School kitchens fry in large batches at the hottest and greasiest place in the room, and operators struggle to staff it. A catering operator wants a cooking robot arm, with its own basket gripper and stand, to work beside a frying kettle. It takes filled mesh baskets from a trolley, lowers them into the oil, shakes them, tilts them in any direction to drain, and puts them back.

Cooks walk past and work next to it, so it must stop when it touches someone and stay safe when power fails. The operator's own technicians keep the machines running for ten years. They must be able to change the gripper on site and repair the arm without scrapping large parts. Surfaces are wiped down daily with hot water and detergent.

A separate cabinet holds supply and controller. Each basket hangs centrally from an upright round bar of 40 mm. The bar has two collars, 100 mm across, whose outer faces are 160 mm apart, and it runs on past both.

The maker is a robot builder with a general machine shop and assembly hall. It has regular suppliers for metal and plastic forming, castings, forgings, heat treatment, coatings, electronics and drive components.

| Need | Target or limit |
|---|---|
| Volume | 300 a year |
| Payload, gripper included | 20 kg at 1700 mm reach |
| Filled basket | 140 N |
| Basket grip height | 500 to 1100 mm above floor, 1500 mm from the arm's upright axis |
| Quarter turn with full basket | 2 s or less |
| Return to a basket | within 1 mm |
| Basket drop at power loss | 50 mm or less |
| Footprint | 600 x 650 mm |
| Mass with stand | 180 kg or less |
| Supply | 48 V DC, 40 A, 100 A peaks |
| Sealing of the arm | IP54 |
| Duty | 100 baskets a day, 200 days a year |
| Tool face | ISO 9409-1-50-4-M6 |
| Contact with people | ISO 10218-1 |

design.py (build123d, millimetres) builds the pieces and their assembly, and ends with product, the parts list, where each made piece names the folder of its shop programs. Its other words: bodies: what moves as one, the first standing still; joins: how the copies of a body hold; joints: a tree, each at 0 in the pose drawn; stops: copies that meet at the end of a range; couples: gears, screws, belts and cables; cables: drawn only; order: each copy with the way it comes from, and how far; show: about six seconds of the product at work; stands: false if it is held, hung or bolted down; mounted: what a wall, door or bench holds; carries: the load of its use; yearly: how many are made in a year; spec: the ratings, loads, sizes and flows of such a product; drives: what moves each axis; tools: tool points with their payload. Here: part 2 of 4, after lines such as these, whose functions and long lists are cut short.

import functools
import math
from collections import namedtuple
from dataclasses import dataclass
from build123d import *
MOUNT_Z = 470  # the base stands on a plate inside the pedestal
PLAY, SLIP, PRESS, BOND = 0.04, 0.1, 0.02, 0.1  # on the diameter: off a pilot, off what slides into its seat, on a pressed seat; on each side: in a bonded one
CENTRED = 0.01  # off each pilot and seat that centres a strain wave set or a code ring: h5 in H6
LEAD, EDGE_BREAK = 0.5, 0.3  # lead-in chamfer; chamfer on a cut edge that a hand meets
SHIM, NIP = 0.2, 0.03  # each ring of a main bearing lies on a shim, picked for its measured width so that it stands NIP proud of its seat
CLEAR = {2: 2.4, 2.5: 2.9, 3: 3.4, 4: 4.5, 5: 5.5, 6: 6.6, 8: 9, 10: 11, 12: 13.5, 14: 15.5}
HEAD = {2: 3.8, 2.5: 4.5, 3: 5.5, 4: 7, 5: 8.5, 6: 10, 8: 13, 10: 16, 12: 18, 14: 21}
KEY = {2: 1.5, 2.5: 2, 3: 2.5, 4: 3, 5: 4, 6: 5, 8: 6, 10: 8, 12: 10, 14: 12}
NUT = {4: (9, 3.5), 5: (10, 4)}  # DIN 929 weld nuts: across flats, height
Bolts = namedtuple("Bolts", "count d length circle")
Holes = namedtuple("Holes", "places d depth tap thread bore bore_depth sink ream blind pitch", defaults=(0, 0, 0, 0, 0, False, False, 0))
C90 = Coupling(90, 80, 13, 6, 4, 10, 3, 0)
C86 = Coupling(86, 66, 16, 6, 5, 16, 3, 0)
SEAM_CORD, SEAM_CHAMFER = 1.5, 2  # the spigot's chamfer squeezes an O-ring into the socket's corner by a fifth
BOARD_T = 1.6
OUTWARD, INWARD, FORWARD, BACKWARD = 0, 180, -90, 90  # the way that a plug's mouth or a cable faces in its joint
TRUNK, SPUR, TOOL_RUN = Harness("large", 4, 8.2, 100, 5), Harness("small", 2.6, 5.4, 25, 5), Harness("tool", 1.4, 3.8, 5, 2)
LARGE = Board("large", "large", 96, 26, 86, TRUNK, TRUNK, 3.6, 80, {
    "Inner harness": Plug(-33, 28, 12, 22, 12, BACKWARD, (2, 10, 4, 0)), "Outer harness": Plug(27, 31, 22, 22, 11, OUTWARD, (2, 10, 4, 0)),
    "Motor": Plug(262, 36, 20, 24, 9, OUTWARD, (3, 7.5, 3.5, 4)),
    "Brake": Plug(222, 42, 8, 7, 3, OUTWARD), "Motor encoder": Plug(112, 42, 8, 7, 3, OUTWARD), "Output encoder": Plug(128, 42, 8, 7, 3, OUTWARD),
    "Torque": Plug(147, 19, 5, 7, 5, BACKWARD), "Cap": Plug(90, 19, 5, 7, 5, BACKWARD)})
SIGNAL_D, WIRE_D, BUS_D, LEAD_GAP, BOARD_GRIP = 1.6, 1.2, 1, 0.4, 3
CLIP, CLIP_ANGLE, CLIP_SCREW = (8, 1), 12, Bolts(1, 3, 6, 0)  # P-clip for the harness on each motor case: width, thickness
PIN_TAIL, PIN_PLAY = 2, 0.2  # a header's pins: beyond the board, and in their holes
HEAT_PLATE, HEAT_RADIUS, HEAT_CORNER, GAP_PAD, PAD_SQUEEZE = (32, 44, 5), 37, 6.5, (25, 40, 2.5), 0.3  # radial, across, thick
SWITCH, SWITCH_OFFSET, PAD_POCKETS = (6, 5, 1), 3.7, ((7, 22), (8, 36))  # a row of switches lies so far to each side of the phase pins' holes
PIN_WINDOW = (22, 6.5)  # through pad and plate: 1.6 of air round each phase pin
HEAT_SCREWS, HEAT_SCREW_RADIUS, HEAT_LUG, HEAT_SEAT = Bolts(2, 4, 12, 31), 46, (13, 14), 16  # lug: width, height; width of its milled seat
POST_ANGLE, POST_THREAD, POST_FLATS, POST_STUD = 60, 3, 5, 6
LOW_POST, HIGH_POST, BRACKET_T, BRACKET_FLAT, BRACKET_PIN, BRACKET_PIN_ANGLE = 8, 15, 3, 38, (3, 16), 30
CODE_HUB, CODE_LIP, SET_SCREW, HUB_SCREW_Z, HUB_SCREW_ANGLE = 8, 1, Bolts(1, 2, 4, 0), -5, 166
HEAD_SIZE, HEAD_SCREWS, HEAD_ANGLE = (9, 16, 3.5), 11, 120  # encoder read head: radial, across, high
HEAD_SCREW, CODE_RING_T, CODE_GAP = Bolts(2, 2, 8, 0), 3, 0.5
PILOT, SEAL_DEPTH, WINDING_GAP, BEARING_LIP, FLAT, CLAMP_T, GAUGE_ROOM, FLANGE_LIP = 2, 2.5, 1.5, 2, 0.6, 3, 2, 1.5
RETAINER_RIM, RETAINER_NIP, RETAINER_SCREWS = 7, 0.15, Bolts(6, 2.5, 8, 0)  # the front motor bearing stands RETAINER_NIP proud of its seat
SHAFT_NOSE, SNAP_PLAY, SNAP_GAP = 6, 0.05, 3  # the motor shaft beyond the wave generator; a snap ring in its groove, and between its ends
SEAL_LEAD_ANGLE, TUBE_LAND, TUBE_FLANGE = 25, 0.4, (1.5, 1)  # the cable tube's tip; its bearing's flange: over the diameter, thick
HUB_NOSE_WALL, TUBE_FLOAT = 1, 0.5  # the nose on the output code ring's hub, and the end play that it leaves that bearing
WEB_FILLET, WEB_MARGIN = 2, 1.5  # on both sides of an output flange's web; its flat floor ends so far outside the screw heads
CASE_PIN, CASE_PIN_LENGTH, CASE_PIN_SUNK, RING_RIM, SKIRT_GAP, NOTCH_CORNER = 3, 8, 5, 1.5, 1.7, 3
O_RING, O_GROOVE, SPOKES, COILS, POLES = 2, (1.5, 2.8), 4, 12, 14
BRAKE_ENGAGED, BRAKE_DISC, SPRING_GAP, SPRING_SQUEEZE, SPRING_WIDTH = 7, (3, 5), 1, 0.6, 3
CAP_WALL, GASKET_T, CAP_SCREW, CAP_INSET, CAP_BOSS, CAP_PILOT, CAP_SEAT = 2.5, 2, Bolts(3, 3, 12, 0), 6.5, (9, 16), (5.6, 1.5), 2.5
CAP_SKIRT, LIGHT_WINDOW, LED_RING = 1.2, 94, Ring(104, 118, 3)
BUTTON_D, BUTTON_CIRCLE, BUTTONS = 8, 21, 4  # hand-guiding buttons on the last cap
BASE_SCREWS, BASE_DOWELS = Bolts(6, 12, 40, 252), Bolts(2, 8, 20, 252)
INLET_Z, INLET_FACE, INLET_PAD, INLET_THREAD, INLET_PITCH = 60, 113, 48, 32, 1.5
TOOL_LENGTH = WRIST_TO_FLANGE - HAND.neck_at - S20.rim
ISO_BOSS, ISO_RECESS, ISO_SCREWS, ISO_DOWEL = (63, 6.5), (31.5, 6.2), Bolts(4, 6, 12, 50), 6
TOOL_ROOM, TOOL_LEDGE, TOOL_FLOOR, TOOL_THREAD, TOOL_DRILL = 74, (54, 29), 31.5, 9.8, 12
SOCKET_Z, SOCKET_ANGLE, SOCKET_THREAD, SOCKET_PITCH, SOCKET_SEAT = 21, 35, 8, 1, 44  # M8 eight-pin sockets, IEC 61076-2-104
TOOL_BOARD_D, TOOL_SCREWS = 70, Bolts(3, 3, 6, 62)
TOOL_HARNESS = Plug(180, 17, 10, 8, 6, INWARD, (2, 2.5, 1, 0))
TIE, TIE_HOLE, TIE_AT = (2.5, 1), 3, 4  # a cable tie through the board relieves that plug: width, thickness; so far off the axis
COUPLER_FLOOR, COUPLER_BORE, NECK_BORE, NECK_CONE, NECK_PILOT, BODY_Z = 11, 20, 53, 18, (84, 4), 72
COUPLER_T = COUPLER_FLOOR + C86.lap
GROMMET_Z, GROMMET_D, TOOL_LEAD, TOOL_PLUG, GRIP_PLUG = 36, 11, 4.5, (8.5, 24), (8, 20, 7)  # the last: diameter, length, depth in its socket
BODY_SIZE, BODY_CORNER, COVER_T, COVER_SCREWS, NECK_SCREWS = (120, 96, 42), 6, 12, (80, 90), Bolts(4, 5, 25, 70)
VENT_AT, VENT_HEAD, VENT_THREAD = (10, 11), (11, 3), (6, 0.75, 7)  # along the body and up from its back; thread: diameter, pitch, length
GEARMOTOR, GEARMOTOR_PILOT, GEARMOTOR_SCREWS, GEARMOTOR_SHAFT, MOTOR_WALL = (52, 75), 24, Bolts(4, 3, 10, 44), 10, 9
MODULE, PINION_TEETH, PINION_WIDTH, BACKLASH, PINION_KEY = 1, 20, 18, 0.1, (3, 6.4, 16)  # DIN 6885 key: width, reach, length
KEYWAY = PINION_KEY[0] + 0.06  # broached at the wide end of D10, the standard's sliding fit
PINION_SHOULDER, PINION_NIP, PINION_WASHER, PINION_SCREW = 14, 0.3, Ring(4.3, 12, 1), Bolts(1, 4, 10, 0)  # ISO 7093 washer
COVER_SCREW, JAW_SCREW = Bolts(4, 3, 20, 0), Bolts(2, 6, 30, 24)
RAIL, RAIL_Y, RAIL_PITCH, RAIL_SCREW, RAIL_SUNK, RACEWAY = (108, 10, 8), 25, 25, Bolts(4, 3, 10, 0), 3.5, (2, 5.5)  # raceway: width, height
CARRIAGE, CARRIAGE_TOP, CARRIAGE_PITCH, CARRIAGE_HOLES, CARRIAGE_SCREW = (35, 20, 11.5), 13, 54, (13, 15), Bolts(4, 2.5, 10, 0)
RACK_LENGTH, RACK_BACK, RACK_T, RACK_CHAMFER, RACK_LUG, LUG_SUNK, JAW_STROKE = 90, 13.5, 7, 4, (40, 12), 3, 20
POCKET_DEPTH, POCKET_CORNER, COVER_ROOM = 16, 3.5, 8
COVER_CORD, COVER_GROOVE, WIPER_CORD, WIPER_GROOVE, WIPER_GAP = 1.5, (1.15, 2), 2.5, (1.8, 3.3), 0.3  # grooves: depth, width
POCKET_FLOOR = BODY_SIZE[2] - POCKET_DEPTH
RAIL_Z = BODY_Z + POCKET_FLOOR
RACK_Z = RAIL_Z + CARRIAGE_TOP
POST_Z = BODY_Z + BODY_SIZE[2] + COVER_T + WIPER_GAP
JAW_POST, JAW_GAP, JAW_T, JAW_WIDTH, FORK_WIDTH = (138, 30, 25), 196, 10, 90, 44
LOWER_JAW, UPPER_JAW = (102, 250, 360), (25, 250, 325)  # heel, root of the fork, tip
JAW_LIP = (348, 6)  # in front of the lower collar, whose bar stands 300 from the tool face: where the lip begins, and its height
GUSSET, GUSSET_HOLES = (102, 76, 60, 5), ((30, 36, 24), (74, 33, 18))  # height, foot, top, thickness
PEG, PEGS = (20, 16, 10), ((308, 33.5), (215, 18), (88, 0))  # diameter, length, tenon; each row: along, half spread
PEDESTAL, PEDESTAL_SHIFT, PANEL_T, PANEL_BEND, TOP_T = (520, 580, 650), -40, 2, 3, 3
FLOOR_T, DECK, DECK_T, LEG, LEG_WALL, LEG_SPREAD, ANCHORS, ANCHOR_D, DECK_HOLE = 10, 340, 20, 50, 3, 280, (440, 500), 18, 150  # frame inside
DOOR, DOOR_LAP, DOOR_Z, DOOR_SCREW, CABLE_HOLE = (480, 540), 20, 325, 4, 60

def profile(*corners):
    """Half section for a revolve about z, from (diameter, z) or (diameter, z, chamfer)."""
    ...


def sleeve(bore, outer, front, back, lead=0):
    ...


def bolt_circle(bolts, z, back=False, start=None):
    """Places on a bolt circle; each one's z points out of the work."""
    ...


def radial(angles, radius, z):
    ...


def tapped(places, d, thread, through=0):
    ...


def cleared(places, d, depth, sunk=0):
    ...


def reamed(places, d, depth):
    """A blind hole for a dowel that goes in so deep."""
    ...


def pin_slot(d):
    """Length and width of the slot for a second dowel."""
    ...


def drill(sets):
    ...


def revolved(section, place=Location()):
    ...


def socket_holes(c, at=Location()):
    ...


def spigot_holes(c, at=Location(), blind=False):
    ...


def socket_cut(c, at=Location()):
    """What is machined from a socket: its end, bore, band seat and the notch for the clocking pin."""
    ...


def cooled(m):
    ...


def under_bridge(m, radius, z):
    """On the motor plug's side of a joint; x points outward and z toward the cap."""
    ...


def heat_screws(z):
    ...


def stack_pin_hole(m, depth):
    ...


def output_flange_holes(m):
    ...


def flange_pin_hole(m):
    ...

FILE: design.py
def make_output_flange(m):
    """z = 0 at the rim of the next link's socket. The web thickens in a cone, which takes that link's bending from the spigot into the hub."""
    c, pilot, floor = m.coupling, m.main.bore - PLAY, m.flange_screws.circle + HEAD[m.flange_screws.d] + 2 * WEB_MARGIN
    mouth, roots = c.spigot - 4 * c.d, ((floor, m.web), (m.main_seal.bore, 0))
    with BuildPart() as part:
        revolve(profile((m.tube_seat, m.web), (floor, m.web), (mouth, c.lap), (c.spigot - SLIP, c.lap, SEAM_CHAMFER),
                        (c.spigot - SLIP, 0), (m.main_seal.bore, 0),
                        (m.main_seal.bore, -m.rim, LEAD), (pilot, -m.rim), (pilot, -m.rim - PILOT, 0.3), (m.tube_seat, -m.rim - PILOT, 0.3)), Axis.Z)
        fillet([e for e in part.edges().filter_by(GeomType.CIRCLE) if (round(2 * e.radius, 2), round(e.arc_center.Z, 2)) in roots], WEB_FILLET)
        drill(output_flange_holes(m) + flange_pin_hole(m) + spigot_holes(c, blind=True))
    return part.part


def tube_journal(m):
    """Diameter, front and back of the ground end of the cable tube, which carries seal, bearing and code ring."""
    return m.tube_seat - CENTRED, m.z_shaft_end + m.tube_seal.width + 1 - m.z_floor, m.z_code - CODE_HUB - m.z_floor


def make_cable_tube(m):
    """Keeps the harness off the motor shaft, and brings the output's angle back to its encoder. Its tip is a cone for the seal's lip."""
    (bore, outer), (journal, start, end), seat, shoulder = m.tube, tube_journal(m), m.tube_seat + m.tube_press, -PILOT - m.z_floor
    tip = bore + 2 * TUBE_LAND
    cone = (journal - tip) / 2 / math.tan(math.radians(SEAL_LEAD_ANGLE))
    with BuildPart() as part:
        revolve(profile((bore, 0, TUBE_LAND), (seat, 0, 0.3), (seat, shoulder), (outer, shoulder), (outer, start), (journal, start),
                        (journal, end + cone), (tip, end), (bore, end)), Axis.Z)
    return part.part


def bearing_flange_holes(m):
    return [cleared(bolt_circle(m.spline_screws, 0), m.spline_screws.d, m.plate), stack_pin_hole(m, m.plate)]


def retainer_screws(m, z):
    return bolt_circle(RETAINER_SCREWS._replace(circle=m.retainer - RETAINER_RIM - LEAD), z)


def retainer_threads(m):
    return [tapped(retainer_screws(m, m.z_retainer - RETAINER_NIP - m.z_plate), RETAINER_SCREWS.d, 5.5)]


def make_bearing_flange(m):
    """The circular spline's pilot and the seat of the locating bearing both open to the front."""
    floor, ledge, seat = m.z_front - m.z_plate, m.z_retainer - RETAINER_NIP - m.z_plate, m.bearing.outer - PRESS
    back, pilot, lip = floor - FLANGE_LIP, m.stator.outer + BOND - PLAY, m.bearing.outer - 3
    with BuildPart() as part:
        revolve(profile((m.spline.bore, 0, LEAD), (m.spline.outer, 0, LEAD), (m.spline.outer, -m.plate), (pilot, -m.plate), (pilot, back, LEAD),
                        (lip, back), (lip, floor), (seat, floor), (seat, ledge, LEAD), (m.retainer, ledge), (m.retainer, -SEAL_DEPTH, LEAD),
                        (m.spline.bore, -SEAL_DEPTH)), Axis.Z)
        drill(bearing_flange_holes(m) + retainer_threads(m))
    return part.part


def retainer_holes(m):
    return [cleared(retainer_screws(m, 0), RETAINER_SCREWS.d, m.seal.width + BEARING_LIP, sunk=RETAINER_SCREWS.d)]


def make_bearing_retainer(m):
    """Clamps the front motor bearing's outer ring against the wave generator's thrust, and carries the shaft seal."""
    seal, outer, back = m.seal, m.retainer - PLAY, -m.seal.width - BEARING_LIP
    with BuildPart() as part:
        revolve(profile((seal.outer, 0, LEAD), (outer, 0), (outer, back, LEAD), (seal.outer - 1, back), (seal.outer - 1, -seal.width),
                        (seal.outer, -seal.width)), Axis.Z)
        drill(retainer_holes(m))
    return part.part


def motor_case_holes(m):
    return [*bearing_flange_holes(m),
            tapped(bolt_circle(m.brake_screws, m.z_brake - m.z_case, back=True, start=0), m.brake_screws.d, 0, through=m.z_rear - m.z_brake)]


def clip_place(m):
    """On the motor case's bottom, where a driver reaches it through the housing's neck."""
    return radial([CLIP_ANGLE], m.motor_case / 2, (m.z_rear + m.z_brake) / 2)[0]


def clip_hole(m):
    return [tapped([Pos(0, 0, -m.z_case) * clip_place(m)], CLIP_SCREW.d, 6)]


def lead_notch(m):
    """Inner radius, width and depth. The stator's leads pass straight through it as the stator slides in, and are then bent out over the brake."""
    d = m.board.phase
    return m.phase_radius - d / 2 - 1.5, math.ceil(3 * (d + LEAD_GAP) + 1), m.z_stator - m.stator.width - m.z_brake


def make_motor_case(m):
    """A cup for the stator; the rear bearing floats in its bottom, which seats the brake."""
    z, bore = lambda at: at - m.z_case, m.stator.outer + BOND
    step, floor, back = z(m.z_rotor - m.rotor.width), z(m.z_rear), z(m.z_brake)
    with BuildPart() as part:
        revolve(profile((bore, 0, LEAD), (m.spline.outer, 0, LEAD), (m.spline.outer, -m.plate), (m.motor_case, -m.plate), (m.motor_case, back, LEAD),
                        (m.bearing.outer - 4, back, 0.3), (m.bearing.outer - 4, back + BEARING_LIP), (m.bearing.outer + PLAY / 2, back + BEARING_LIP),
                        (m.bearing.outer + PLAY / 2, floor, LEAD),
                        (m.stator.outer - 3, floor), (m.stator.outer - 3, step), (bore, step)), Axis.Z)
        inner, width, depth = lead_notch(m)
        with BuildSketch(Plane(under_bridge(m, inner, back))):
            RectangleRounded(3 * width, width, NOTCH_CORNER, align=(Align.MIN, Align.CENTER))
        extrude(amount=-depth, mode=Mode.SUBTRACT)
        drill(motor_case_holes(m) + clip_hole(m))
    return part.part


def shaft_flats(m):
    """From and to, along the motor shaft: under the wave generator, and under brake hub and encoder ring."""
    return [(SHAFT_NOSE, -m.spline.width), (m.z_brake - PILOT - m.z_spline, m.z_shaft_end - m.z_spline)]


def snap_seats(m):
    """The shaft's diameter at each snap ring, and the face that the ring keeps: the wave generator's, and the front bearing's."""
    return {"Generator": (m.hub_seat, m.z_spline), "Bearing": (m.bearing.bore, m.z_retainer)}


def shaft_grooves(m):
    """Diameter, back and front of each."""
    thick, _, depth = m.snap
    return [(d - 2 * depth, z - m.z_spline, z - m.z_spline + thick + SNAP_PLAY) for d, z in snap_seats(m).values()]


def make_motor_shaft(m):
    z, nose, hub, seat, stop = lambda at: at - m.z_spline, m.hub_seat - CENTRED, m.hub_seat - PLAY, m.journal, m.bearing.bore + 3
    collar, rotor, ((tip, wave), (brake, end)) = m.rotor.bore + 3, m.rotor.bore - PLAY, shaft_flats(m)
    with BuildPart() as part:
        revolve(profile((m.shaft_bore, tip), (nose, tip, LEAD), (nose, wave), (seat, wave, 0.2), (seat, z(m.z_front)), (stop, z(m.z_front)),
                        (stop, z(m.z_stator)), (collar, z(m.z_stator)), (collar, z(m.z_rotor)), (rotor, z(m.z_rotor)), (rotor, z(m.z_rear + 2), 0.2),
                        (stop, z(m.z_rear + 2)), (stop, z(m.z_rear)), (seat, z(m.z_rear)), (seat, brake, 0.2), (hub, brake), (hub, end, 0.3),
                        (m.tube_seal.outer, end, 0.3), (m.tube_seal.outer, end + m.tube_seal.width), (m.shaft_bore, end + m.tube_seal.width)), Axis.Z)
        for d, back, front in shaft_grooves(m):
            revolve(sleeve(d, stop, front, back), Axis.Z, mode=Mode.SUBTRACT)
        for front, back in shaft_flats(m):
            with Locations((m.hub_seat / 2, 0, (front + back) / 2)):
                Box(2 * FLAT, m.hub_seat, front - back, mode=Mode.SUBTRACT)
    return part.part


def make_rotor_clamp(m):
    bore, outer = m.rotor.bore - PLAY - 2 * PRESS, m.rotor.outer - 2
    with BuildPart() as part:
        revolve(profile((bore, 0, 0.3), (outer, 0, 0.3), (outer, -CLAMP_T), (bore, -CLAMP_T)), Axis.Z)
    return part.part


def post_places(board, z):
    return bolt_circle(Bolts(3, POST_THREAD, 0, board.posts), z, back=True, start=POST_ANGLE)


def head_place(m, z):
    return Rot(0, 0, HEAD_ANGLE) * Pos(m.head_radius, 0, z)


def head_screws(z):
    return [Pos(HEAD_SIZE[0] / 2 - 2.5, side * HEAD_SCREWS / 2, z) for side in (-1, 1)]


def bracket_pins(m, z, back=False):
    return bolt_circle(Bolts(2, *BRACKET_PIN, m.board.posts), z, back, start=BRACKET_PIN_ANGLE)


def encoder_bracket_holes(m):
    return [cleared([p * Rot(180, 0, 0) for p in post_places(m.board, 0)], POST_THREAD, BRACKET_T),
            cleared([head_place(m, 0) * p for p in head_screws(0)], 2, BRACKET_T), Holes(bracket_pins(m, 0)[:1], BRACKET_PIN[0], BRACKET_T, ream=True)]


def make_encoder_bracket(m):
    with BuildPart() as part:
        revolve(sleeve(m.tube_bearing.outer - PRESS / 2, m.board.posts + 9, 0, -BRACKET_T), Axis.Z)
        if cooled(m):
            with Locations(under_bridge(m, BRACKET_FLAT, 0)):
                Box(m.board.d, m.board.d, BRACKET_T, align=(Align.MIN, Align.CENTER, Align.MIN), mode=Mode.SUBTRACT)
        with BuildSketch(bracket_pins(m, 0)[1]):
            SlotOverall(*pin_slot(BRACKET_PIN[0]))
        extrude(amount=-BRACKET_T, mode=Mode.SUBTRACT)
        drill(encoder_bracket_holes(m))
    return part.part


def heat_plate_holes():
    d = HEAT_SCREWS.d
    return [Holes([Pos(HEAT_SCREW_RADIUS - HEAT_RADIUS, 0) * p for p in heat_screws(HEAT_PLATE[2])], CLEAR[d], HEAT_PLATE[2], sink=2.24 * d)]


def bridge_place(plug):
    """On the board, at the middle phase pin."""
    return plug_place(plug) * Pos(-plug.pins[3], 0)


def under_pins():
    """The same spot on heat plate and gap pad."""
    plug = LARGE.plugs["Motor"]
    return Pos(plug.radius - plug.pins[3] - HEAT_RADIUS, 0)


def switch_reach(plug):
    return plug.pins[2] / 2 + SWITCH_OFFSET


def switch_places(plug):
    """On the board's underside: the high and the low switch of each phase."""
    return [bridge_place(plug) * Pos(side * switch_reach(plug), k * plug.pins[1], -BOARD_T) for k in (-1, 0, 1) for side in (-1, 1)]


def make_heat_plate():
    with BuildPart() as part:
        with BuildSketch():
            RectangleRounded(*HEAT_PLATE[:2], HEAT_CORNER)
            with Locations(under_pins()):
                SlotOverall(*PIN_WINDOW, rotation=90, mode=Mode.SUBTRACT)
        extrude(amount=HEAT_PLATE[2])
        drill(heat_plate_holes())
    return part.part


def board_holes(board):
    """The board lies face down in the joint, so its own angles run the other way."""
    return bolt_circle(Bolts(3, POST_THREAD, 0, board.posts), BOARD_T, start=-POST_ANGLE)


def plug_place(plug):
    """On the board; x points out of a side-entry plug's mouth."""
    return Rot(0, 0, -plug.angle) * Pos(plug.radius, 0, BOARD_T) * Rot(0, 0, 180 * (plug.facing == INWARD))


def pin_holes(plug):
    count, pitch, d, back = plug.pins
    return Holes([plug_place(plug) * Pos(-back, (k - (count - 1) / 2) * pitch) for k in range(count)], d, BOARD_T)


def make_drive_board(board):
    with BuildPart() as part:
        with BuildSketch():
            Circle(board.d / 2)
            Circle(board.hole / 2, mode=Mode.SUBTRACT)
        extrude(amount=BOARD_T)
        drill([Holes(board_holes(board), POST_THREAD + 0.2, BOARD_T), *(pin_holes(plug) for plug in board.plugs.values() if any(plug.pins))])
    return part.part


# ================================================================ bought pieces of a joint
def make_main_inner_ring(m):
    return bearing_ring(m.main.bore, m.race - 0.3, m.main.width, -m.main.width / 3)


def make_main_outer_ring(m):
    return bearing_ring(m.main.outer, m.race + 0.3, m.main.width, m.main.width / 3)


def bearing_ring(seat, race, width, vee):
    with BuildPart() as part:
        revolve(profile((seat, 0, LEAD), (race, 0), (race, -width / 2 + abs(vee) / 2), (race + vee, -width / 2), (race, -width / 2 - abs(vee) / 2),
                        (race, -width), (seat, -width, LEAD)), Axis.Z)
    return part.part


def shim_sizes(m):
    return {"Inner": (m.main.bore + 1, m.race - 2), "Outer": (m.race + 2, m.main.outer - 1)}


def make_shim(m, ring):
    with BuildPart() as part:
        revolve(sleeve(*shim_sizes(m)[ring], SHIM, 0), Axis.Z)
    return part.part


def ball_row(m, play=0):
    return sleeve(m.bearing.bore + 2, m.bearing.bore + 5.4 + 2 * play, m.bearing.width / 2 + 1.5 + play, m.bearing.width / 2 - 1.5 - play)


def make_motor_inner_ring(m):
    with BuildPart() as part:
        revolve(sleeve(m.bearing.bore, m.bearing.bore + 3.8, m.bearing.width, 0, 0.3), Axis.Z)
        revolve(ball_row(m), Axis.Z)
    return part.part


def make_motor_outer_ring(m):
    with BuildPart() as part:
        revolve(sleeve(m.bearing.bore + 4.2, m.bearing.outer, m.bearing.width, 0, 0.3), Axis.Z)
        revolve(ball_row(m, play=0.1), Axis.Z, mode=Mode.SUBTRACT)
    return part.part


def tube_race(m, play=0):
    b = m.tube_bearing
    land, rib, back = b.bore + 2 + 2 * play, b.bore + 3.6 + 2 * play, TUBE_FLANGE[1] - b.width
    near, far = back + b.width / 2 + 0.8 + play, back + b.width / 2 - 0.8 - play
    return profile((b.bore, TUBE_FLANGE[1], 0.2), (land, TUBE_FLANGE[1]), (land, near), (rib, near), (rib, far), (land, far), (land, back),
                   (b.bore, back, 0.2))


def make_tube_inner_ring(m):
    with BuildPart() as part:
        revolve(tube_race(m), Axis.Z)
    return part.part


def make_tube_outer_ring(m):
    """z = 0 under its flange."""
    b, (over, thick) = m.tube_bearing, TUBE_FLANGE
    with BuildPart() as part:
        revolve(profile((b.bore + 1, thick), (b.outer + over, thick), (b.outer + over, 0), (b.outer, 0), (b.outer, thick - b.width, 0.3),
                        (b.bore + 1, thick - b.width)), Axis.Z)
        revolve(tube_race(m, play=0.1), Axis.Z, mode=Mode.SUBTRACT)
    return part.part


def make_snap_ring(m, keeps):
    thick, width, depth = m.snap
    bore = snap_seats(m)[keeps][0] - 2 * depth
    with BuildPart() as part:
        revolve(sleeve(bore, bore + 2 * width, thick, 0), Axis.Z)
        Box(bore, SNAP_GAP, thick, align=(Align.MIN, Align.CENTER, Align.MIN), mode=Mode.SUBTRACT)
    return part.part


def make_lip_seal(seal):
    mid, half = (seal.bore + seal.outer) / 2, min(1, (seal.outer - seal.bore) / 8)
    with BuildPart() as part:
        revolve(profile((seal.bore + 1, 0), (seal.outer, 0, 0.3), (seal.outer, -seal.width, 0.3), (mid + half, -seal.width), (mid + half, -1.2),
                        (mid - half, -1.2),
                        (mid - half, 0.5 - seal.width), (seal.bore + 1, 0.5 - seal.width), (seal.bore, 1.3 - seal.width),
                        (seal.bore, 1.8 - seal.width)), Axis.Z)
    return part.part


def make_o_ring(bore, cord):
    with BuildPart() as part:
        Torus((bore + cord) / 2, cord / 2)
    return part.part


def make_wave_washer(m):
    """Preloads the floating bearing. It is drawn at its free height, SPRING_SQUEEZE over its gap; z = 0 in its middle."""
    (waves, thick, _), outer = m.spring, m.bearing.outer / 2 - 0.3
    swing, turns = (SPRING_GAP + SPRING_SQUEEZE - thick) / 2, [k * math.tau / (8 * waves) for k in range(8 * waves)]
    with BuildPart() as part:
        with BuildLine(mode=Mode.PRIVATE):
            rims = [Spline(*[(r * math.cos(a), r * math.sin(a), swing * math.cos(waves * a) - thick / 2) for a in turns], periodic=True)
                    for r in (outer - SPRING_WIDTH, outer)]
        add(Solid.extrude(Face.make_surface_from_curves(*[rim.edge() for rim in rims]), (0, 0, thick)))
    return part.part


def make_cable_bush(bore, hole, length, lip=1, squeeze=0.03):
    """A soft bush, a share over the size of its hole; z = 0 under its lip."""
    outer = (1 + squeeze) * hole
    with BuildPart() as part:
        revolve(profile((bore, lip), (outer + 1.5 * lip, lip), (outer + 1.5 * lip, 0), (outer, 0), (outer, -length), (bore, -length)), Axis.Z)
    return part.part


def make_board_grip(m):
    """Ends the twist short of the plugs, and keeps the leads off the tube's end and the board's edge."""
    with BuildPart() as part:
        add(make_cable_bush(0, m.board.hole, BOARD_T + 1, BOARD_GRIP))
        with BuildSketch():
            Circle(m.board.inner.bundle / 2)
            with Locations((-m.lead_radius, 0)):
                Circle(SIGNAL_D / 2)
        extrude(amount=2 * BOARD_GRIP, both=True, mode=Mode.SUBTRACT)
    return part.part


def clip_loop(harness):
    """The middle of a P-clip's loop: beside its screw, and above its sole."""
    width, thick = CLIP
    return (harness.bundle + width) / 2 + thick, harness.bundle / 2 + thick


def make_harness_clip(harness):
    """Ends the twist of the joint before, at the far end of the link."""
    (width, thick), (side, high) = CLIP, clip_loop(harness)
    with BuildPart() as part:
        with BuildSketch(Plane.YZ):
            with Locations((-width / 2, 0)):
                Rectangle(side + width / 2, thick, align=Align.MIN)
            with Locations((side, high)):
                Circle(high)
                Circle(harness.bundle / 2, mode=Mode.SUBTRACT)
        extrude(amount=width / 2, both=True)
        drill([cleared([Pos(0, 0, thick)], CLIP_SCREW.d, thick)])
    return part.part


def make_gap_pad():
    with BuildPart() as part:
        with BuildSketch():
            with Locations((-HEAT_PLATE[0] / 2, 0)):
                Rectangle(*GAP_PAD[:2], align=(Align.MIN, Align.CENTER))
            with Locations(under_pins()):
                SlotOverall(*PIN_WINDOW, rotation=90, mode=Mode.SUBTRACT)
        extrude(amount=GAP_PAD[2])
        with BuildSketch(Plane.XY.offset(GAP_PAD[2])):
            for side, pocket in zip((-1, 1), PAD_POCKETS):
                with Locations(under_pins() * Pos(side * switch_reach(LARGE.plugs["Motor"]), 0)):
                    Rectangle(*pocket)
        extrude(amount=-SWITCH[2], mode=Mode.SUBTRACT)
    return part.part


def make_bridge_transistor():
    with BuildPart() as part:
        Box(*SWITCH, align=(Align.CENTER, Align.CENTER, Align.MAX))
    return part.part


def make_flexspline(m):
    with BuildPart() as part:
        revolve(profile((m.boss.bore, 0, 0.3), (m.boss.outer, 0), (m.boss.outer, -1), (m.cup.outer, -1, 1), (m.cup.outer, -m.cup.width),
                        (m.cup.bore, -m.cup.width),
                        (m.cup.bore, -1.8, 0.6), (m.boss.outer, -1.8), (m.boss.outer, -m.boss.width), (m.boss.bore, -m.boss.width)), Axis.Z)
        drill([cleared(bolt_circle(m.cup_screws, 0), m.cup_screws.d, m.boss.width)])
    return part.part


def make_circular_spline(m):
    pilot, width, teeth = m.spline.bore - CENTRED, m.spline.width, m.cup.outer + 0.4
    with BuildPart() as part:
        revolve(profile((teeth, PILOT), (pilot, PILOT, 0.3), (pilot, 0), (m.spline.outer - PLAY, 0), (m.spline.outer - PLAY, -width), (pilot, -width),
                        (pilot, -width - PILOT, 0.3), (teeth, -width - PILOT)), Axis.Z)
        drill([cleared(bolt_circle(m.spline_screws, 0), m.spline_screws.d, width), stack_pin_hole(m, width)])
    return part.part


def flatted_bore(m):
    with BuildSketch() as bore:
        Circle(m.hub_seat / 2)
        with Locations((m.hub_seat / 2, 0)):
            Rectangle(2 * FLAT, m.hub_seat, mode=Mode.SUBTRACT)
    return bore.sketch


def make_wave_generator(m):
    d, width = m.cup.bore - 0.4, m.spline.width
    with BuildPart() as part:
        revolve(sleeve(0, d, 0, -width, LEAD), Axis.Z)
        revolve(sleeve(0.8 * d, 0.94 * d, 0, -1), Axis.Z, mode=Mode.SUBTRACT)
        revolve(sleeve(m.hub_seat + 8, 0.68 * d, 0, -width / 3), Axis.Z, mode=Mode.SUBTRACT)
        extrude(flatted_bore(m), -width, mode=Mode.SUBTRACT)
    return part.part


def make_stator(m):
    s, overhang = m.stator, (m.stator.width - m.rotor.width) / 2
    with BuildPart() as part:
        revolve(sleeve(s.bore + 1, s.outer - 4, 0, -s.width), Axis.Z)
        with PolarLocations((s.bore + s.outer) / 4, COILS, start_angle=m.board.plugs["Motor"].angle + 180 / COILS):
            Box(s.outer - s.bore, 1, 2 * s.width, mode=Mode.SUBTRACT)
        revolve(sleeve(s.bore, s.outer, -overhang, overhang - s.width, 0.4), Axis.Z)
    return part.part


def make_rotor(m):
    with BuildPart() as part:
        revolve(sleeve(m.rotor.bore, m.rotor.outer, 0, -m.rotor.width, 0.3), Axis.Z)
        with PolarLocations(m.rotor.outer / 2, POLES):
            Box(3, 1, 2 * m.rotor.width, mode=Mode.SUBTRACT)
    return part.part


def brake_sunk(m):
    return m.brake.width + BRAKE_ENGAGED - m.brake_screws.length


def brake_posts(m):
    return [Holes(post_places(m.board, -m.brake.width), POST_THREAD, POST_STUD + 1.5, tap=POST_THREAD, thread=POST_STUD + 1.5)]


def brake_disc_d(m):
    return m.brake_screws.circle - m.brake_screws.d - 4


def make_brake(m):
    b, pilot = m.brake, m.bearing.outer - 4 - PLAY
    with BuildPart() as part:
        revolve(profile((b.bore + 2, 1.5), (pilot, 1.5, 0.3), (pilot, 0), (b.outer, 0), (b.outer, -b.width, LEAD), (b.bore + 2, -b.width)), Axis.Z)
        revolve(sleeve(0, brake_disc_d(m) + 1, 0.2 - BRAKE_DISC[0], -0.2 - BRAKE_DISC[1]), Axis.Z, mode=Mode.SUBTRACT)
        drill([cleared(bolt_circle(m.brake_screws, -b.width, back=True, start=0), m.brake_screws.d, b.width, sunk=brake_sunk(m))] + brake_posts(m))
        drill([reamed(bracket_pins(m, -b.width, back=True), BRACKET_PIN[0], BRACKET_PIN[1] - LOW_POST - BRACKET_T)])
    return part.part


def make_brake_disc(m):
    with BuildPart() as part:
        revolve(sleeve(0, m.brake.bore + 1, -PILOT, -m.brake.width - 1), Axis.Z)
        revolve(sleeve(0, brake_disc_d(m), -BRAKE_DISC[0], -BRAKE_DISC[1]), Axis.Z)
        extrude(flatted_bore(m), -m.brake.width - 1, mode=Mode.SUBTRACT)
    return part.part


def motor_ring_holes(m):
    return [tapped(radial([0], m.code_ring / 2, -CODE_RING_T / 2), SET_SCREW.d, 0, through=(m.code_ring - m.hub_seat) / 2 + FLAT)]


def make_motor_code_ring(m):
    """Its set screw bears on the shaft's flat; the ring keeps the brake's hub against its shoulder."""
    with BuildPart() as part:
        revolve(sleeve(0, m.code_ring, 0, -CODE_RING_T), Axis.Z)
        extrude(flatted_bore(m), -CODE_RING_T, mode=Mode.SUBTRACT)
        drill(motor_ring_holes(m))
    return part.part


def output_ring_holes(m):
    return [tapped(radial([HUB_SCREW_ANGLE], m.tube_seat / 2 + SET_SCREW.length, HUB_SCREW_Z), SET_SCREW.d, 0, through=SET_SCREW.length + 0.2)]


def make_output_code_ring(m):
    """The lip of its hub stops on the tube's end, which sets the gap to the read head; the hub's nose keeps the tube's bearing in its seat.
    A key reaches its set screw over the cap's rim."""
    hub, end = m.tube_seat + 2 * SET_SCREW.length, -CODE_HUB - CODE_LIP
    nose, tip = m.tube_seat + 2 * HUB_NOSE_WALL, m.z_bracket - BRACKET_T - TUBE_FLANGE[1] - TUBE_FLOAT - m.z_code
    with BuildPart() as part:
        revolve(profile((m.tube_seat, tip, 0.3), (nose, tip), (nose, 0), (m.code_ring, 0, 0.3), (m.code_ring, -CODE_RING_T, 0.3), (hub, -CODE_RING_T),
                        (hub, end, 0.3), (m.tube[0], end, 0.8), (m.tube[0], -CODE_HUB), (m.tube_seat, -CODE_HUB)), Axis.Z)
        drill(output_ring_holes(m))
    return part.part


def motor_head_holes():
    return [Holes(head_screws(HEAD_SIZE[2]), 2, HEAD_SIZE[2], tap=2, thread=HEAD_SIZE[2])]


def read_head(holes):
    with BuildPart() as part:
        Box(*HEAD_SIZE, align=(Align.CENTER, Align.CENTER, Align.MIN))
        drill(holes)
    return part.part


def make_motor_read_head():
    return read_head(motor_head_holes())


def make_output_read_head():
    return read_head([Holes(head_screws(HEAD_SIZE[2]), CLEAR[2], HEAD_SIZE[2], bore=4.1, bore_depth=2)])


def make_gauge_ring(m):
    mean, width, _ = m.slots
    with BuildPart() as part:
        revolve(sleeve(2 * (m.gauge_lead - SIGNAL_D), mean + width, 1, 0), Axis.Z)
    return part.part


def make_standoff(length):
    with BuildPart() as part:
        with BuildSketch():
            RegularPolygon(POST_FLATS / 2, 6, major_radius=False)
        extrude(amount=length)
        revolve(sleeve(0, POST_THREAD, 0, -POST_STUD), Axis.Z)
        revolve(sleeve(0, POST_THREAD, length, length - POST_STUD), Axis.Z, mode=Mode.SUBTRACT)
    return part.part


def plug_mouth(plug):
    """The plane where the leads leave a plug, the connector's depth behind it, and its thickness."""
    if plug.facing == BACKWARD:
        return Plane((0, 0, plug.height), x_dir=(0, 1, 0), z_dir=(0, 0, 1)), plug.height, plug.length
    return Plane((plug.length / 2, 0, plug.height / 2), x_dir=(0, 1, 0), z_dir=(1, 0, 0)), plug.length, plug.height


def make_socket(plug):
    """A shrouded header with a key in its mouth, and the tails of its power pins."""
    (face, depth, thick), (count, pitch, hole, back) = plug_mouth(plug), plug.pins
    with BuildPart() as part:
        with BuildSketch(face.offset(-depth)):
            Rectangle(plug.width, thick)
        extrude(amount=0.7 * depth)
        add(make_plug(plug), mode=Mode.SUBTRACT)
        if count:
            with Locations((-back, 0)), GridLocations(0, pitch, 1, count):
                Cylinder((hole - PIN_PLAY) / 2, BOARD_T + PIN_TAIL, align=(Align.CENTER, Align.CENTER, Align.MAX))
    return part.part


def make_plug(plug):
    face, depth, thick = plug_mouth(plug)
    with BuildPart() as part:
        with BuildSketch(face) as nose:
            Rectangle(plug.width - 1.2, thick - 1)
            chamfer(nose.vertices().group_by(Axis.Y)[-1], 0.6)
        extrude(amount=-0.55 * depth)
    return part.part


# ================================================================ standard parts
def key_socket(across, z):
    with BuildSketch(Plane.XY.offset(z)) as hexagon:
        RegularPolygon(across / 2, 6, major_radius=False)
    return hexagon.sketch


@functools.cache
def make_cap_screw(d, length):
    with BuildPart() as part:
        revolve(profile((0, d), (HEAD[d], d, d / 10), (HEAD[d], 0), (d, 0), (d, -length, d / 10), (0, -length)), Axis.Z)
        extrude(key_socket(KEY[d], d), -0.55 * d, mode=Mode.SUBTRACT)
    return part.part


def make_bolt(bolts):
    return make_cap_screw(bolts.d, bolts.length)


def make_sunk_screw(c):
    d, length = c.d, c.length
    with BuildPart() as part:
        revolve(profile((0, 0), (2.24 * d, 0), (d, -0.62 * d), (d, -length, d / 10), (0, -length)), Axis.Z)
        extrude(key_socket(0.63 * d, 0), -0.44 * d, mode=Mode.SUBTRACT)
    return part.part


def make_button_screw(d, length):
    with BuildPart() as part:
        revolve(profile((0, 0.55 * d), (1.9 * d, 0.55 * d), (1.9 * d, 0), (d, 0), (d, -length, d / 10), (0, -length)), Axis.Z)
        fillet(part.edges().sort_by(Axis.Z)[-1], 0.5 * d)
        extrude(key_socket(0.63 * d, 0.55 * d), -0.33 * d, mode=Mode.SUBTRACT)
    return part.part


def make_set_screw():
    with BuildPart() as part:
        revolve(sleeve(0, SET_SCREW.d, 0, -SET_SCREW.length, SET_SCREW.d / 10), Axis.Z)
        extrude(key_socket(0.45 * SET_SCREW.d, 0), -0.75 * SET_SCREW.d, mode=Mode.SUBTRACT)
    return part.part


def make_nut(d):
    across, height = NUT[d]
    with BuildPart() as part:
        extrude(key_socket(across, 0), height)
        revolve(sleeve(0, d, height, 0), Axis.Z, mode=Mode.SUBTRACT)
    return part.part

def make_dowel(d, length):
    with BuildPart() as part:
        revolve(sleeve(0, d, length, 0, d / 10), Axis.Z)
    return part.part


def make_led_ring():
    """It shines toward +z."""
    with BuildPart() as part:
        revolve(sleeve(LED_RING.bore, LED_RING.outer, 0, -LED_RING.width), Axis.Z)
    return part.part


def make_keypad():
    """z = 0 against the inside of the cap's crown."""
    with BuildPart() as part:
        revolve(sleeve(0, BUTTON_CIRCLE + BUTTON_D + 4, 0, -2), Axis.Z)
        with PolarLocations(BUTTON_CIRCLE / 2, BUTTONS, start_angle=180 / BUTTONS):
            Cylinder(BUTTON_D / 2 - 0.2, CAP_WALL + 1.5, align=(Align.CENTER, Align.CENTER, Align.MIN))
        fillet(part.edges().group_by(Axis.Z)[-1], 1)
    return part.part


def panel_socket(thread, flange, proud, length):
    with BuildPart() as part:
        revolve(profile((0, 1), (thread - 2, 1), (thread - 2, proud), (thread, proud), (thread, proud / 2), (flange, proud / 2, 0.3), (flange, 0),
                        (thread, 0),
                        (thread, -length, 0.3), (0, -length)), Axis.Z)
    return part.part


def make_base_connector():
    return panel_socket(INLET_THREAD, 41, 18, 18)


def make_tool_socket():
    return panel_socket(SOCKET_THREAD, 10, 4, 8)


def make_tool_plug():
    with BuildPart() as part:
        revolve(profile((0, 14), (11, 14, 1), (11, 4), (SOCKET_THREAD - 2, 4), (SOCKET_THREAD - 2, 1), (0, 1)), Axis.Z)
        with BuildSketch(Plane.YZ):
            with Locations((0, TOOL_PLUG[0])):
                Circle(4)
        extrude(amount=-TOOL_PLUG[1])
    return part.part


# ================================================================ tool flange
def tool_face_holes():
    return [tapped(bolt_circle(ISO_SCREWS, TOOL_LENGTH), ISO_SCREWS.d, TOOL_THREAD)._replace(depth=TOOL_DRILL),
            Holes([Pos(ISO_SCREWS.circle / 2, 0, TOOL_LENGTH)], ISO_DOWEL, ISO_RECESS[1] + LEAD, ream=True, blind=True)]


def tool_board_holes():
    return [tapped(bolt_circle(TOOL_SCREWS, TOOL_LEDGE[1], back=True), TOOL_SCREWS.d, 5.5)]


def tool_sockets(radius=SOCKET_SEAT):
    return radial((-SOCKET_ANGLE, SOCKET_ANGLE), radius, SOCKET_Z)


def tool_socket_holes():
    wall = (C90.skin - TOOL_ROOM) / 2 + 1
    return [Holes(tool_sockets(C90.skin / 2), SOCKET_THREAD - SOCKET_PITCH, wall, tap=SOCKET_THREAD, thread=wall, bore=11,
                  bore_depth=C90.skin / 2 - SOCKET_SEAT, pitch=SOCKET_PITCH)]


def make_tool_flange():
    (boss, high), (recess, deep), top = ISO_BOSS, ISO_RECESS, TOOL_LENGTH
    with BuildPart() as part:
        revolve(profile((0, top - deep), (recess, top - deep), (recess, top, 1), (boss - PRESS, top, 1), (boss - PRESS, top - high),
                        (C90.skin, top - high, 2), (C90.skin, 0, LEAD),
                        (TOOL_ROOM, 0), (TOOL_ROOM, TOOL_LEDGE[1]), TOOL_LEDGE, (TOOL_LEDGE[0], TOOL_FLOOR), (0, TOOL_FLOOR)), Axis.Z)
        add(socket_cut(C90), mode=Mode.SUBTRACT)
        drill(tool_face_holes() + tool_board_holes() + tool_socket_holes() + socket_holes(C90))
    return part.part


def tie_holes():
    return Holes([Pos(-TIE_AT, side * (TOOL_RUN.bundle / 2 + TIE[1]), BOARD_T) for side in (-1, 1)], TIE_HOLE, BOARD_T)


def make_harness_tie():
    (width, thick), bundle = TIE, TOOL_RUN.bundle
    with BuildPart() as part:
        with BuildSketch(Plane.YZ):
            with Locations((0, (BOARD_T + bundle) / 2)):
                RectangleRounded(bundle + 3 * thick, BOARD_T + bundle + 2 * thick, 1.3 * thick)
                RectangleRounded(bundle + thick, BOARD_T + bundle, 0.3 * thick, mode=Mode.SUBTRACT)
        extrude(amount=width / 2, both=True)
    return part.part


def make_tool_board():
    with BuildPart() as part:
        Cylinder(TOOL_BOARD_D / 2, BOARD_T, align=(Align.CENTER, Align.CENTER, Align.MIN))
        drill([Holes(bolt_circle(TOOL_SCREWS, BOARD_T), TOOL_SCREWS.d + 0.2, BOARD_T), pin_holes(TOOL_HARNESS), tie_holes()])
    return part.part


# ================================================================ gripper
COUPLER_SOCKET = Pos(0, 0, COUPLER_T) * Rot(180, 0, 0)
NECK_LENGTH = BODY_Z + NECK_PILOT[1] - COUPLER_T
POCKET = (RACK_LENGTH + JAW_STROKE, 2 * (RAIL_Y + RACK_BACK + 1))
LUG_SLOT = (RACK_LUG[0] + JAW_STROKE + 1, RACK_LUG[1] + 1)
RACK_HEIGHT = POST_Z + LUG_SUNK - RACK_Z
PINION_TOP = MOTOR_WALL + CARRIAGE_TOP + RACK_T  # above the gear motor's face
RACK_PITCH_LINE = MODULE * PINION_TEETH / 2 - RAIL_Y


def coupler_holes():
    return [cleared(bolt_circle(ISO_SCREWS, COUPLER_FLOOR), ISO_SCREWS.d, COUPLER_FLOOR, sunk=ISO_SCREWS.d + 0.3),
            Holes([Pos(ISO_SCREWS.circle / 2, 0, 0) * Rot(180, 0, 0)], ISO_DOWEL + 0.2, 7, blind=True), *socket_holes(C86, COUPLER_SOCKET)]


def make_gripper_coupler():
    """Stays on the arm; the whole gripper comes out of its socket once six radial screws are undone."""
    spigot = ISO_RECESS[0] - PLAY
    with BuildPart() as part:
        revolve(profile((COUPLER_BORE, COUPLER_T), (C86.skin, COUPLER_T, LEAD), (C86.skin, 0, 2), (spigot, 0), (spigot, -5, LEAD),
                        (COUPLER_BORE, -5)), Axis.Z)
        add(socket_cut(C86, COUPLER_SOCKET), mode=Mode.SUBTRACT)
        drill(coupler_holes())
    return part.part


def gripper_neck_holes():
    return [tapped(bolt_circle(NECK_SCREWS, NECK_LENGTH), NECK_SCREWS.d, 10.5), *spigot_holes(C86, Rot(180, 0, 0))]


def grommet_hole():
    return [Holes(radial([-SOCKET_ANGLE], C86.spigot / 2, GROMMET_Z - COUPLER_T), GROMMET_D, (C86.spigot - NECK_BORE) / 2 + 1)]


def make_gripper_neck():
    spigot, pilot = C86.spigot - SLIP, NECK_PILOT[0] - PLAY
    with BuildPart() as part:
        revolve(profile((NECK_BORE, NECK_LENGTH, LEAD), (pilot, NECK_LENGTH, SEAM_CHAMFER), (pilot, NECK_LENGTH - 2 * NECK_PILOT[1]),
                        (spigot, NECK_CONE), (spigot, -C86.lap, SEAM_CHAMFER), (NECK_BORE, -C86.lap)), Axis.Z)
        drill(gripper_neck_holes() + grommet_hole())
    return part.part


def pocket_outline(grow=0):
    with BuildSketch() as outline:
        RectangleRounded(POCKET[0] + 2 * grow, POCKET[1] + 2 * grow, POCKET_CORNER + grow)
    return outline.sketch


def cover_seal_line(grow=0):
    return pocket_outline(COVER_GROOVE[1] + grow)


def wiper_line(grow=0):
    with BuildSketch() as outline:
        SlotOverall(*[size + 2 * (3 + grow) for size in LUG_SLOT])
    return outline.sketch


def groove(line, depth, width):
    """What a seal's groove takes from a face at z = 0."""
    with BuildPart() as cut:
        extrude(line(width / 2), -depth)
        extrude(line(-width / 2), -depth, mode=Mode.SUBTRACT)
    return cut.part


def make_laid_ring(line, cord):
    """An O-ring as it lies in its groove."""
    path = line().wire()
    with BuildPart() as part:
        with BuildSketch(Plane(path @ 0, z_dir=path % 0)):
            Circle(cord / 2)
        sweep(path=path)
    return part.part


def cover_screws(z):
    return [Pos(i * COVER_SCREWS[0] / 2, k * COVER_SCREWS[1] / 2, z) for i in (-1, 1) for k in (-1, 1)]


def cover_dowels(z):
    return [Pos(0, k * COVER_SCREWS[1] / 2, z) for k in (-1, 1)]


def rail_screws(z):
    return [Pos((k - (RAIL_SCREW.count - 1) / 2) * RAIL_PITCH, 0, z) for k in range(RAIL_SCREW.count)]


def neck_screw_holes():
    return cleared(bolt_circle(NECK_SCREWS, POCKET_FLOOR), NECK_SCREWS.d, POCKET_FLOOR - NECK_PILOT[1], sunk=6)


def motor_screw_holes():
    return cleared(bolt_circle(GEARMOTOR_SCREWS, POCKET_FLOOR, start=0), GEARMOTOR_SCREWS.d, MOTOR_WALL, sunk=3.5)


def vent_hole():
    (d, pitch, _), wall = VENT_THREAD, (BODY_SIZE[1] - NECK_BORE) / 2 + 4
    return [Holes([Pos(VENT_AT[0], -BODY_SIZE[1] / 2, VENT_AT[1]) * Rot(90, 0, 0)], d - pitch, wall, tap=d, thread=10, blind=True, pitch=pitch)]


def gripper_body_holes():
    top = BODY_SIZE[2]
    return [tapped(cover_screws(top), COVER_SCREW.d, 9), reamed(cover_dowels(top), CASE_PIN, CASE_PIN_SUNK), neck_screw_holes(), motor_screw_holes(),
            tapped([Pos(0, y) * p for y in (-RAIL_Y, RAIL_Y) for p in rail_screws(POCKET_FLOOR)], RAIL_SCREW.d, 6.5),
            Holes([Pos(0, 0, POCKET_FLOOR - MOTOR_WALL) * Rot(180, 0, 0)], GEARMOTOR_PILOT, MOTOR_WALL, ream=True)]


def make_gripper_body():
    (pilot, deep), ceiling = NECK_PILOT, POCKET_FLOOR - MOTOR_WALL
    with BuildPart() as part:
        with BuildSketch():
            RectangleRounded(*BODY_SIZE[:2], BODY_CORNER)
        extrude(amount=BODY_SIZE[2])
        extrude(Pos(0, 0, POCKET_FLOOR) * pocket_outline(), POCKET_DEPTH, mode=Mode.SUBTRACT)
        add(Pos(0, 0, BODY_SIZE[2]) * groove(cover_seal_line, *COVER_GROOVE), mode=Mode.SUBTRACT)
        revolve(profile((0, 0), (pilot, 0), (pilot, deep), (NECK_BORE, deep), (NECK_BORE, ceiling), (0, ceiling)), Axis.Z, mode=Mode.SUBTRACT)
        chamfer(part.faces().sort_by(Axis.Z)[0].inner_wires()[0].edges(), LEAD)
        drill(gripper_body_holes() + vent_hole())
    return part.part


def make_vent():
    (head, high), (d, _, length) = VENT_HEAD, VENT_THREAD
    with BuildPart() as part:
        extrude(key_socket(head, 0), high)
        revolve(sleeve(0, d, 0, -length), Axis.Z)
    return part.part


def gripper_cover_holes():
    return [cleared(cover_screws(COVER_T), COVER_SCREW.d, COVER_T),
            reamed([cover_dowels(0)[0] * Rot(180, 0, 0)], CASE_PIN, CASE_PIN_LENGTH - CASE_PIN_SUNK)]


def cover_slot():
    """Its x points away from the other dowel, and its z out of the cover."""
    return cover_dowels(0)[1] * Rot(180, 0, -90)


def make_gripper_cover():
    """Each jaw's post covers its slot over the whole stroke, and slides on the ring that lies round it."""
    with BuildPart() as part:
        with BuildSketch():
            RectangleRounded(*BODY_SIZE[:2], BODY_CORNER)
            with Locations((0, RAIL_Y), (0, -RAIL_Y)):
                SlotOverall(*LUG_SLOT, mode=Mode.SUBTRACT)
        extrude(amount=COVER_T)
        extrude(pocket_outline(LEAD), COVER_ROOM, mode=Mode.SUBTRACT)
        add([Pos(0, y, COVER_T) * groove(wiper_line, *WIPER_GROOVE) for y in (-RAIL_Y, RAIL_Y)], mode=Mode.SUBTRACT)
        with BuildSketch(cover_slot()):
            SlotOverall(*pin_slot(CASE_PIN))
        extrude(amount=-gripper_cover_holes()[1].depth, mode=Mode.SUBTRACT)
        drill(gripper_cover_holes())
    return part.part


def rail_section(play=0):
    with BuildSketch(Plane.YZ) as section:
        Rectangle(RAIL[1] + 2 * play, RAIL[2] + play, align=(Align.CENTER, Align.MIN))
        with Locations(*[(side * RAIL[1] / 2, RACEWAY[1]) for side in (-1, 1)]):
            RegularPolygon(RACEWAY[0] / 2 - play * math.sqrt(2), 4, mode=Mode.SUBTRACT)
    return section.sketch


def rail_holes():
    return cleared(rail_screws(RAIL[2]), RAIL_SCREW.d, RAIL[2], sunk=RAIL_SUNK)


def make_jaw_rail():
    with BuildPart() as part:
        extrude(rail_section(), RAIL[0] / 2, both=True)
        drill([rail_holes()])
    return part.part


def carriage_places():
    return [Pos(side * CARRIAGE_PITCH / 2, 0) for side in (-1, 1)]


def carriage_screws(z):
    return [Pos(i * CARRIAGE_HOLES[0] / 2, k * CARRIAGE_HOLES[1] / 2, z) for i in (-1, 1) for k in (-1, 1)]


def carriage_holes():
    return [Holes(carriage_screws(CARRIAGE_TOP), CARRIAGE_SCREW.d, 4, tap=CARRIAGE_SCREW.d, thread=4)]


def make_jaw_carriage():
    with BuildPart() as part:
        with Locations((0, 0, CARRIAGE_TOP)):
            Box(*CARRIAGE, align=(Align.CENTER, Align.CENTER, Align.MAX))
        chamfer(part.edges().filter_by(Axis.Z), 1)
        extrude(rail_section(PLAY), CARRIAGE[0], both=True, mode=Mode.SUBTRACT)
        drill(carriage_holes())
    return part.part


def rack_gaps():
    """Middles of the tooth gaps along the rack; one lies at the pinion when the jaws are open."""
    return [k * math.pi * MODULE - JAW_STROKE / 2 for k in range(-7, 14)]


def rack_holes():
    return [cleared([at * p for at in carriage_places() for p in carriage_screws(RACK_T)], CARRIAGE_SCREW.d, RACK_T),
            tapped(bolt_circle(JAW_SCREW, RACK_HEIGHT, start=0), JAW_SCREW.d, 10)]


def rack_outline():
    """The chamfers clear the pocket's round corners, so that the rack stops on its flat ends."""
    with BuildSketch() as outline:
        with Locations((0, RACK_BACK)):
            Rectangle(RACK_LENGTH, RACK_BACK - RACK_PITCH_LINE + MODULE, align=(Align.CENTER, Align.MAX))
        chamfer(outline.vertices().group_by(Axis.Y)[-1], RACK_CHAMFER)
    return outline.sketch


def make_jaw_rack():
    slope, half = math.tan(math.radians(20)), math.pi * MODULE / 4
    with BuildPart() as part:
        extrude(rack_outline(), RACK_T)
        with BuildSketch():
            SlotOverall(*[size - SLIP for size in RACK_LUG])
        extrude(amount=RACK_HEIGHT)
        fillet(part.faces().filter_by(Axis.Z).sort_by(Axis.Z)[1].inner_wires()[0].edges(), LEAD)
        with BuildSketch():
            with Locations(*[(x, RACK_PITCH_LINE) for x in rack_gaps()]):
                Polygon(*[(side * (half - y * slope), y) for side, y in ((-1, -MODULE), (1, -MODULE), (1, 1.25 * MODULE), (-1, 1.25 * MODULE))],
                        align=None)
        extrude(amount=RACK_T, mode=Mode.SUBTRACT)
        drill(rack_holes())
    return part.part


def make_pinion():
    pitch, pressure = MODULE * PINION_TEETH / 2, math.radians(20)
    base, root, tip = pitch * math.cos(pressure), pitch - 1.25 * MODULE, pitch + MODULE
    involute = lambda angle: math.tan(angle) - angle
    half = lambda r: (math.pi * MODULE / 2 - BACKLASH) / (2 * pitch) + involute(pressure) - involute(math.acos(min(base / r, 1)))
    at = lambda r, side: (r * math.cos(half(r)), side * r * math.sin(half(r)))
    with BuildSketch() as tooth:
        with BuildLine():
            for side in (-1, 1):
                ThreePointArc(at(base, side), at(pitch, side), at(tip, side))
            Polyline(at(base, -1), at(root - 0.5, -1), at(root - 0.5, 1), at(base, 1))
            Line(at(tip, -1), at(tip, 1))
        make_face()
    with BuildPart() as part:
        with BuildSketch():
            Circle(root)
            with PolarLocations(0, PINION_TEETH):
                add(tooth.sketch)
            Circle(GEARMOTOR_SHAFT / 2, mode=Mode.SUBTRACT)
            Rectangle(PINION_KEY[1], KEYWAY, align=(Align.MIN, Align.CENTER), mode=Mode.SUBTRACT)
        extrude(amount=PINION_WIDTH)
    return part.part


def gearmotor_holes():
    return [Holes(bolt_circle(GEARMOTOR_SCREWS, 0, start=0), GEARMOTOR_SCREWS.d, 6, tap=GEARMOTOR_SCREWS.d, thread=6)]


def grip_plug_place():
    """The floor of the M8 socket in the gear motor's side."""
    return radial([-SOCKET_ANGLE], GEARMOTOR[0] / 2 - GRIP_PLUG[2], GROMMET_Z - RAIL_Z + MOTOR_WALL)[0]


def make_gearmotor():
    d, length = GEARMOTOR
    with BuildPart() as part:
        revolve(profile((0, -length), (d, -length, 1), (d, 0, LEAD), (GEARMOTOR_PILOT - PLAY, 0), (GEARMOTOR_PILOT - PLAY, 3, LEAD),
                        (PINION_SHOULDER + BOND, 3), (PINION_SHOULDER + BOND, -12), (0, -12)), Axis.Z)
        add(revolved(sleeve(0, *GRIP_PLUG[:2], 0), grip_plug_place()), mode=Mode.SUBTRACT)
        drill(gearmotor_holes())
    return part.part


def shaft_end_hole():
    return [tapped([Pos(0, 0, PINION_TOP - PINION_NIP)], PINION_SCREW.d, PINION_SCREW.length)]


def make_gearmotor_shaft():
    """A screw in its centre thread clamps the pinion against its shoulder."""
    d, seat, end, (width, reach, length) = GEARMOTOR_SHAFT - PLAY, PINION_TOP - PINION_WIDTH, PINION_TOP - PINION_NIP, PINION_KEY
    with BuildPart() as part:
        revolve(profile((0, end), (d, end, LEAD), (d, seat), (PINION_SHOULDER, seat), (PINION_SHOULDER, -11.8, LEAD), (0, -11.8)), Axis.Z)
        with Locations((0, 0, seat + PINION_WIDTH / 2)):
            Box(reach - 0.2, width - PLAY, length, align=(Align.MIN, Align.CENTER, Align.CENTER))
        drill(shaft_end_hole())
    return part.part


def make_pinion_washer():
    with BuildPart() as part:
        revolve(sleeve(*PINION_WASHER, 0), Axis.Z)
    return part.part


def make_gripper_plug():
    with BuildPart() as part:
        revolve(sleeve(0, *GRIP_PLUG[:2], 0, LEAD), Axis.Z)
    return part.part


POST_LUG = Pos((JAW_STROKE - JAW_GAP) / 2, 0)


def jaw_post_holes():
    return [cleared([POST_LUG * p for p in bolt_circle(JAW_SCREW, 0, back=True, start=0)], JAW_SCREW.d, JAW_POST[2])]


def make_jaw_post():
    with BuildPart() as part:
        Box(*JAW_POST, align=(Align.MAX, Align.CENTER, Align.MIN))
        with BuildSketch(POST_LUG):
            SlotOverall(*RACK_LUG)
        extrude(amount=LUG_SUNK, mode=Mode.SUBTRACT)
        chamfer(part.faces().sort_by(Axis.Z)[0].inner_wires()[0].edges(), LEAD)
        drill(jaw_post_holes())
    return part.part


def peg_spots():
    return sorted({(along, side * half) for along, half in PEGS for side in (-1, 1)})


def jaw_plate(heel, root, tip, pegs=()):
    """A fork that straddles the basket's handle bar; x runs along the tool axis."""
    with BuildPart() as part:
        with BuildSketch() as outline:
            with Locations(((heel + tip) / 2, 0)):
                Rectangle(tip - heel, JAW_WIDTH)
            with Locations((tip, 0)):
                SlotOverall(2 * (tip - root), FORK_WIDTH, mode=Mode.SUBTRACT)
            ends = outline.vertices().group_by(Axis.X)
            fillet(ends[0] + ends[-1], 8)
            for spot in pegs:
                with Locations(spot):
                    Circle(PEG[2] / 2, mode=Mode.SUBTRACT)
        extrude(amount=JAW_T)
    return part.part


def make_lower_jaw_plate():
    """The lip on its tips keeps a tilted basket's collar from sliding off."""
    (start, high), fork = JAW_LIP, jaw_plate(*LOWER_JAW)
    with BuildPart() as part:
        add(fork)
        add(Pos(0, 0, -high) * fork)
        with Locations((start, 0, 0)):
            Box(start, JAW_WIDTH + 2, 2 * high, align=(Align.MAX, Align.CENTER, Align.MAX), mode=Mode.SUBTRACT)
    return part.part


def make_upper_jaw_plate():
    return jaw_plate(*UPPER_JAW, peg_spots())


def make_jaw_peg():
    d, length, tenon = PEG
    with BuildPart() as part:
        revolve(profile((0, JAW_T - 1), (tenon - 0.3, JAW_T - 1, LEAD), (tenon - 0.3, 0), (d, 0), (d, -length, 3), (0, -length)), Axis.Z)
    return part.part


def make_jaw_gusset():
    height, foot, top, thick = GUSSET
    with BuildPart() as part:
        with BuildSketch() as outline:
            Polygon((0, 0), (height, 0), (height, top), (0, foot), align=None)
            fillet(outline.vertices().group_by(Axis.X)[-1].sort_by(Axis.Y)[-1], 6)
            for x, y, d in GUSSET_HOLES:
                with Locations((x, y)):
                    Circle(d / 2, mode=Mode.SUBTRACT)
        extrude(amount=thick)
    return part.part


# ================================================================ pedestal
PANEL_HEIGHT = PEDESTAL[2] - TOP_T - FLOOR_T
LEG_LENGTH = MOUNT_Z - DECK_T - FLOOR_T


def make_floor_plate():
    with BuildPart() as part:
        with BuildSketch():
            RectangleRounded(*PEDESTAL[:2], PANEL_T)
            with GridLocations(*ANCHORS, 2, 2):
                Circle(ANCHOR_D / 2, mode=Mode.SUBTRACT)
            with Locations((0, -PEDESTAL_SHIFT)):
                RectangleRounded(LEG_SPREAD - 1.6 * LEG, LEG_SPREAD - 1.6 * LEG, 20, mode=Mode.SUBTRACT)
                with GridLocations(LEG_SPREAD, LEG_SPREAD, 2, 2):
                    Circle(FLOOR_T / 2, mode=Mode.SUBTRACT)  # vents the legs
        extrude(amount=FLOOR_T)
    return part.part


def make_pedestal_leg():
    with BuildPart() as part:
        with BuildSketch():
            RectangleRounded(LEG, LEG, 2 * LEG_WALL)
            RectangleRounded(LEG - 2 * LEG_WALL, LEG - 2 * LEG_WALL, LEG_WALL, mode=Mode.SUBTRACT)
        extrude(amount=LEG_LENGTH)
    return part.part


def deck_holes():
    return [tapped(bolt_circle(BASE_SCREWS, DECK_T), BASE_SCREWS.d, 0, through=DECK_T),
            Holes(bolt_circle(BASE_DOWELS, DECK_T, start=0), BASE_DOWELS.d, DECK_T, ream=True)]


def make_deck_plate():
    with BuildPart() as part:
        with BuildSketch():
            RectangleRounded(DECK, DECK, 10)
            Circle(DECK_HOLE / 2, mode=Mode.SUBTRACT)
        extrude(amount=DECK_T)
        drill(deck_holes())
    return part.part


def door_spots():
    return [(i * (DOOR[0] - DOOR_LAP) / 2, k * (DOOR[1] - DOOR_LAP) / 2) for i in (-1, 1) for k in (-1, 0, 1)]


DOOR_PLANE = Plane((-PEDESTAL[0] / 2, 0, DOOR_Z - FLOOR_T), x_dir=(0, -1, 0), z_dir=(-1, 0, 0))
CABLE_HOLE_Z = MOUNT_Z + INLET_Z - FLOOR_T


def door_holes():
    return [cleared([DOOR_PLANE.location * Pos(*spot) for spot in door_spots()], DOOR_SCREW, PANEL_T)]


def corner_panel():
    """Two sides of the cladding, folded from one sheet: the one at -x and the one at +y."""
    x, y = PEDESTAL[0] / 2, PEDESTAL[1] / 2
    with BuildPart() as part:
        with BuildSketch() as section:
            Polygon((-x, -y), (PANEL_T - x, -y), (PANEL_T - x, y - PANEL_T), (x - PANEL_T, y - PANEL_T), (x - PANEL_T, y), (-x, y), align=None)
            fillet(section.vertices().sort_by_distance((PANEL_T - x, y - PANEL_T))[0], PANEL_BEND)
            fillet(section.vertices().sort_by_distance((-x, y))[0], PANEL_BEND + PANEL_T)
        extrude(amount=PANEL_HEIGHT)
        outside = [part.faces().sort_by_distance((*spot, PANEL_HEIGHT / 2))[0] for spot in ((-x, 0), (-x, y), (0, y))]
        chamfer([edge for face in outside for edge in face.edges() if sum(edge in other.edges() for other in outside) == 1], EDGE_BREAK)
    return part.part


def make_door_panel():
    with BuildPart() as part:
        add(corner_panel())
        with BuildSketch(DOOR_PLANE):
            RectangleRounded(DOOR[0] - 2 * DOOR_LAP, DOOR[1] - 2 * DOOR_LAP, 10)
        extrude(amount=-PANEL_T, mode=Mode.SUBTRACT)
        drill(door_holes())
    return part.part


def make_cable_panel():
    with BuildPart() as part:
        add(corner_panel())
        drill([Holes(radial([90], PEDESTAL[1] / 2, CABLE_HOLE_Z), CABLE_HOLE, PANEL_T)])  # toward the cabinet
    return part.part


def make_door():
    with BuildPart() as part:
        with BuildSketch():
            RectangleRounded(*DOOR, 6)
            with Locations(*door_spots()):
                Circle(DOOR_SCREW / 2 + 0.5, mode=Mode.SUBTRACT)
        extrude(amount=PANEL_T)
        chamfer([edge for face in part.faces().filter_by(Axis.Z) for edge in face.outer_wire().edges()], EDGE_BREAK)
    return part.part
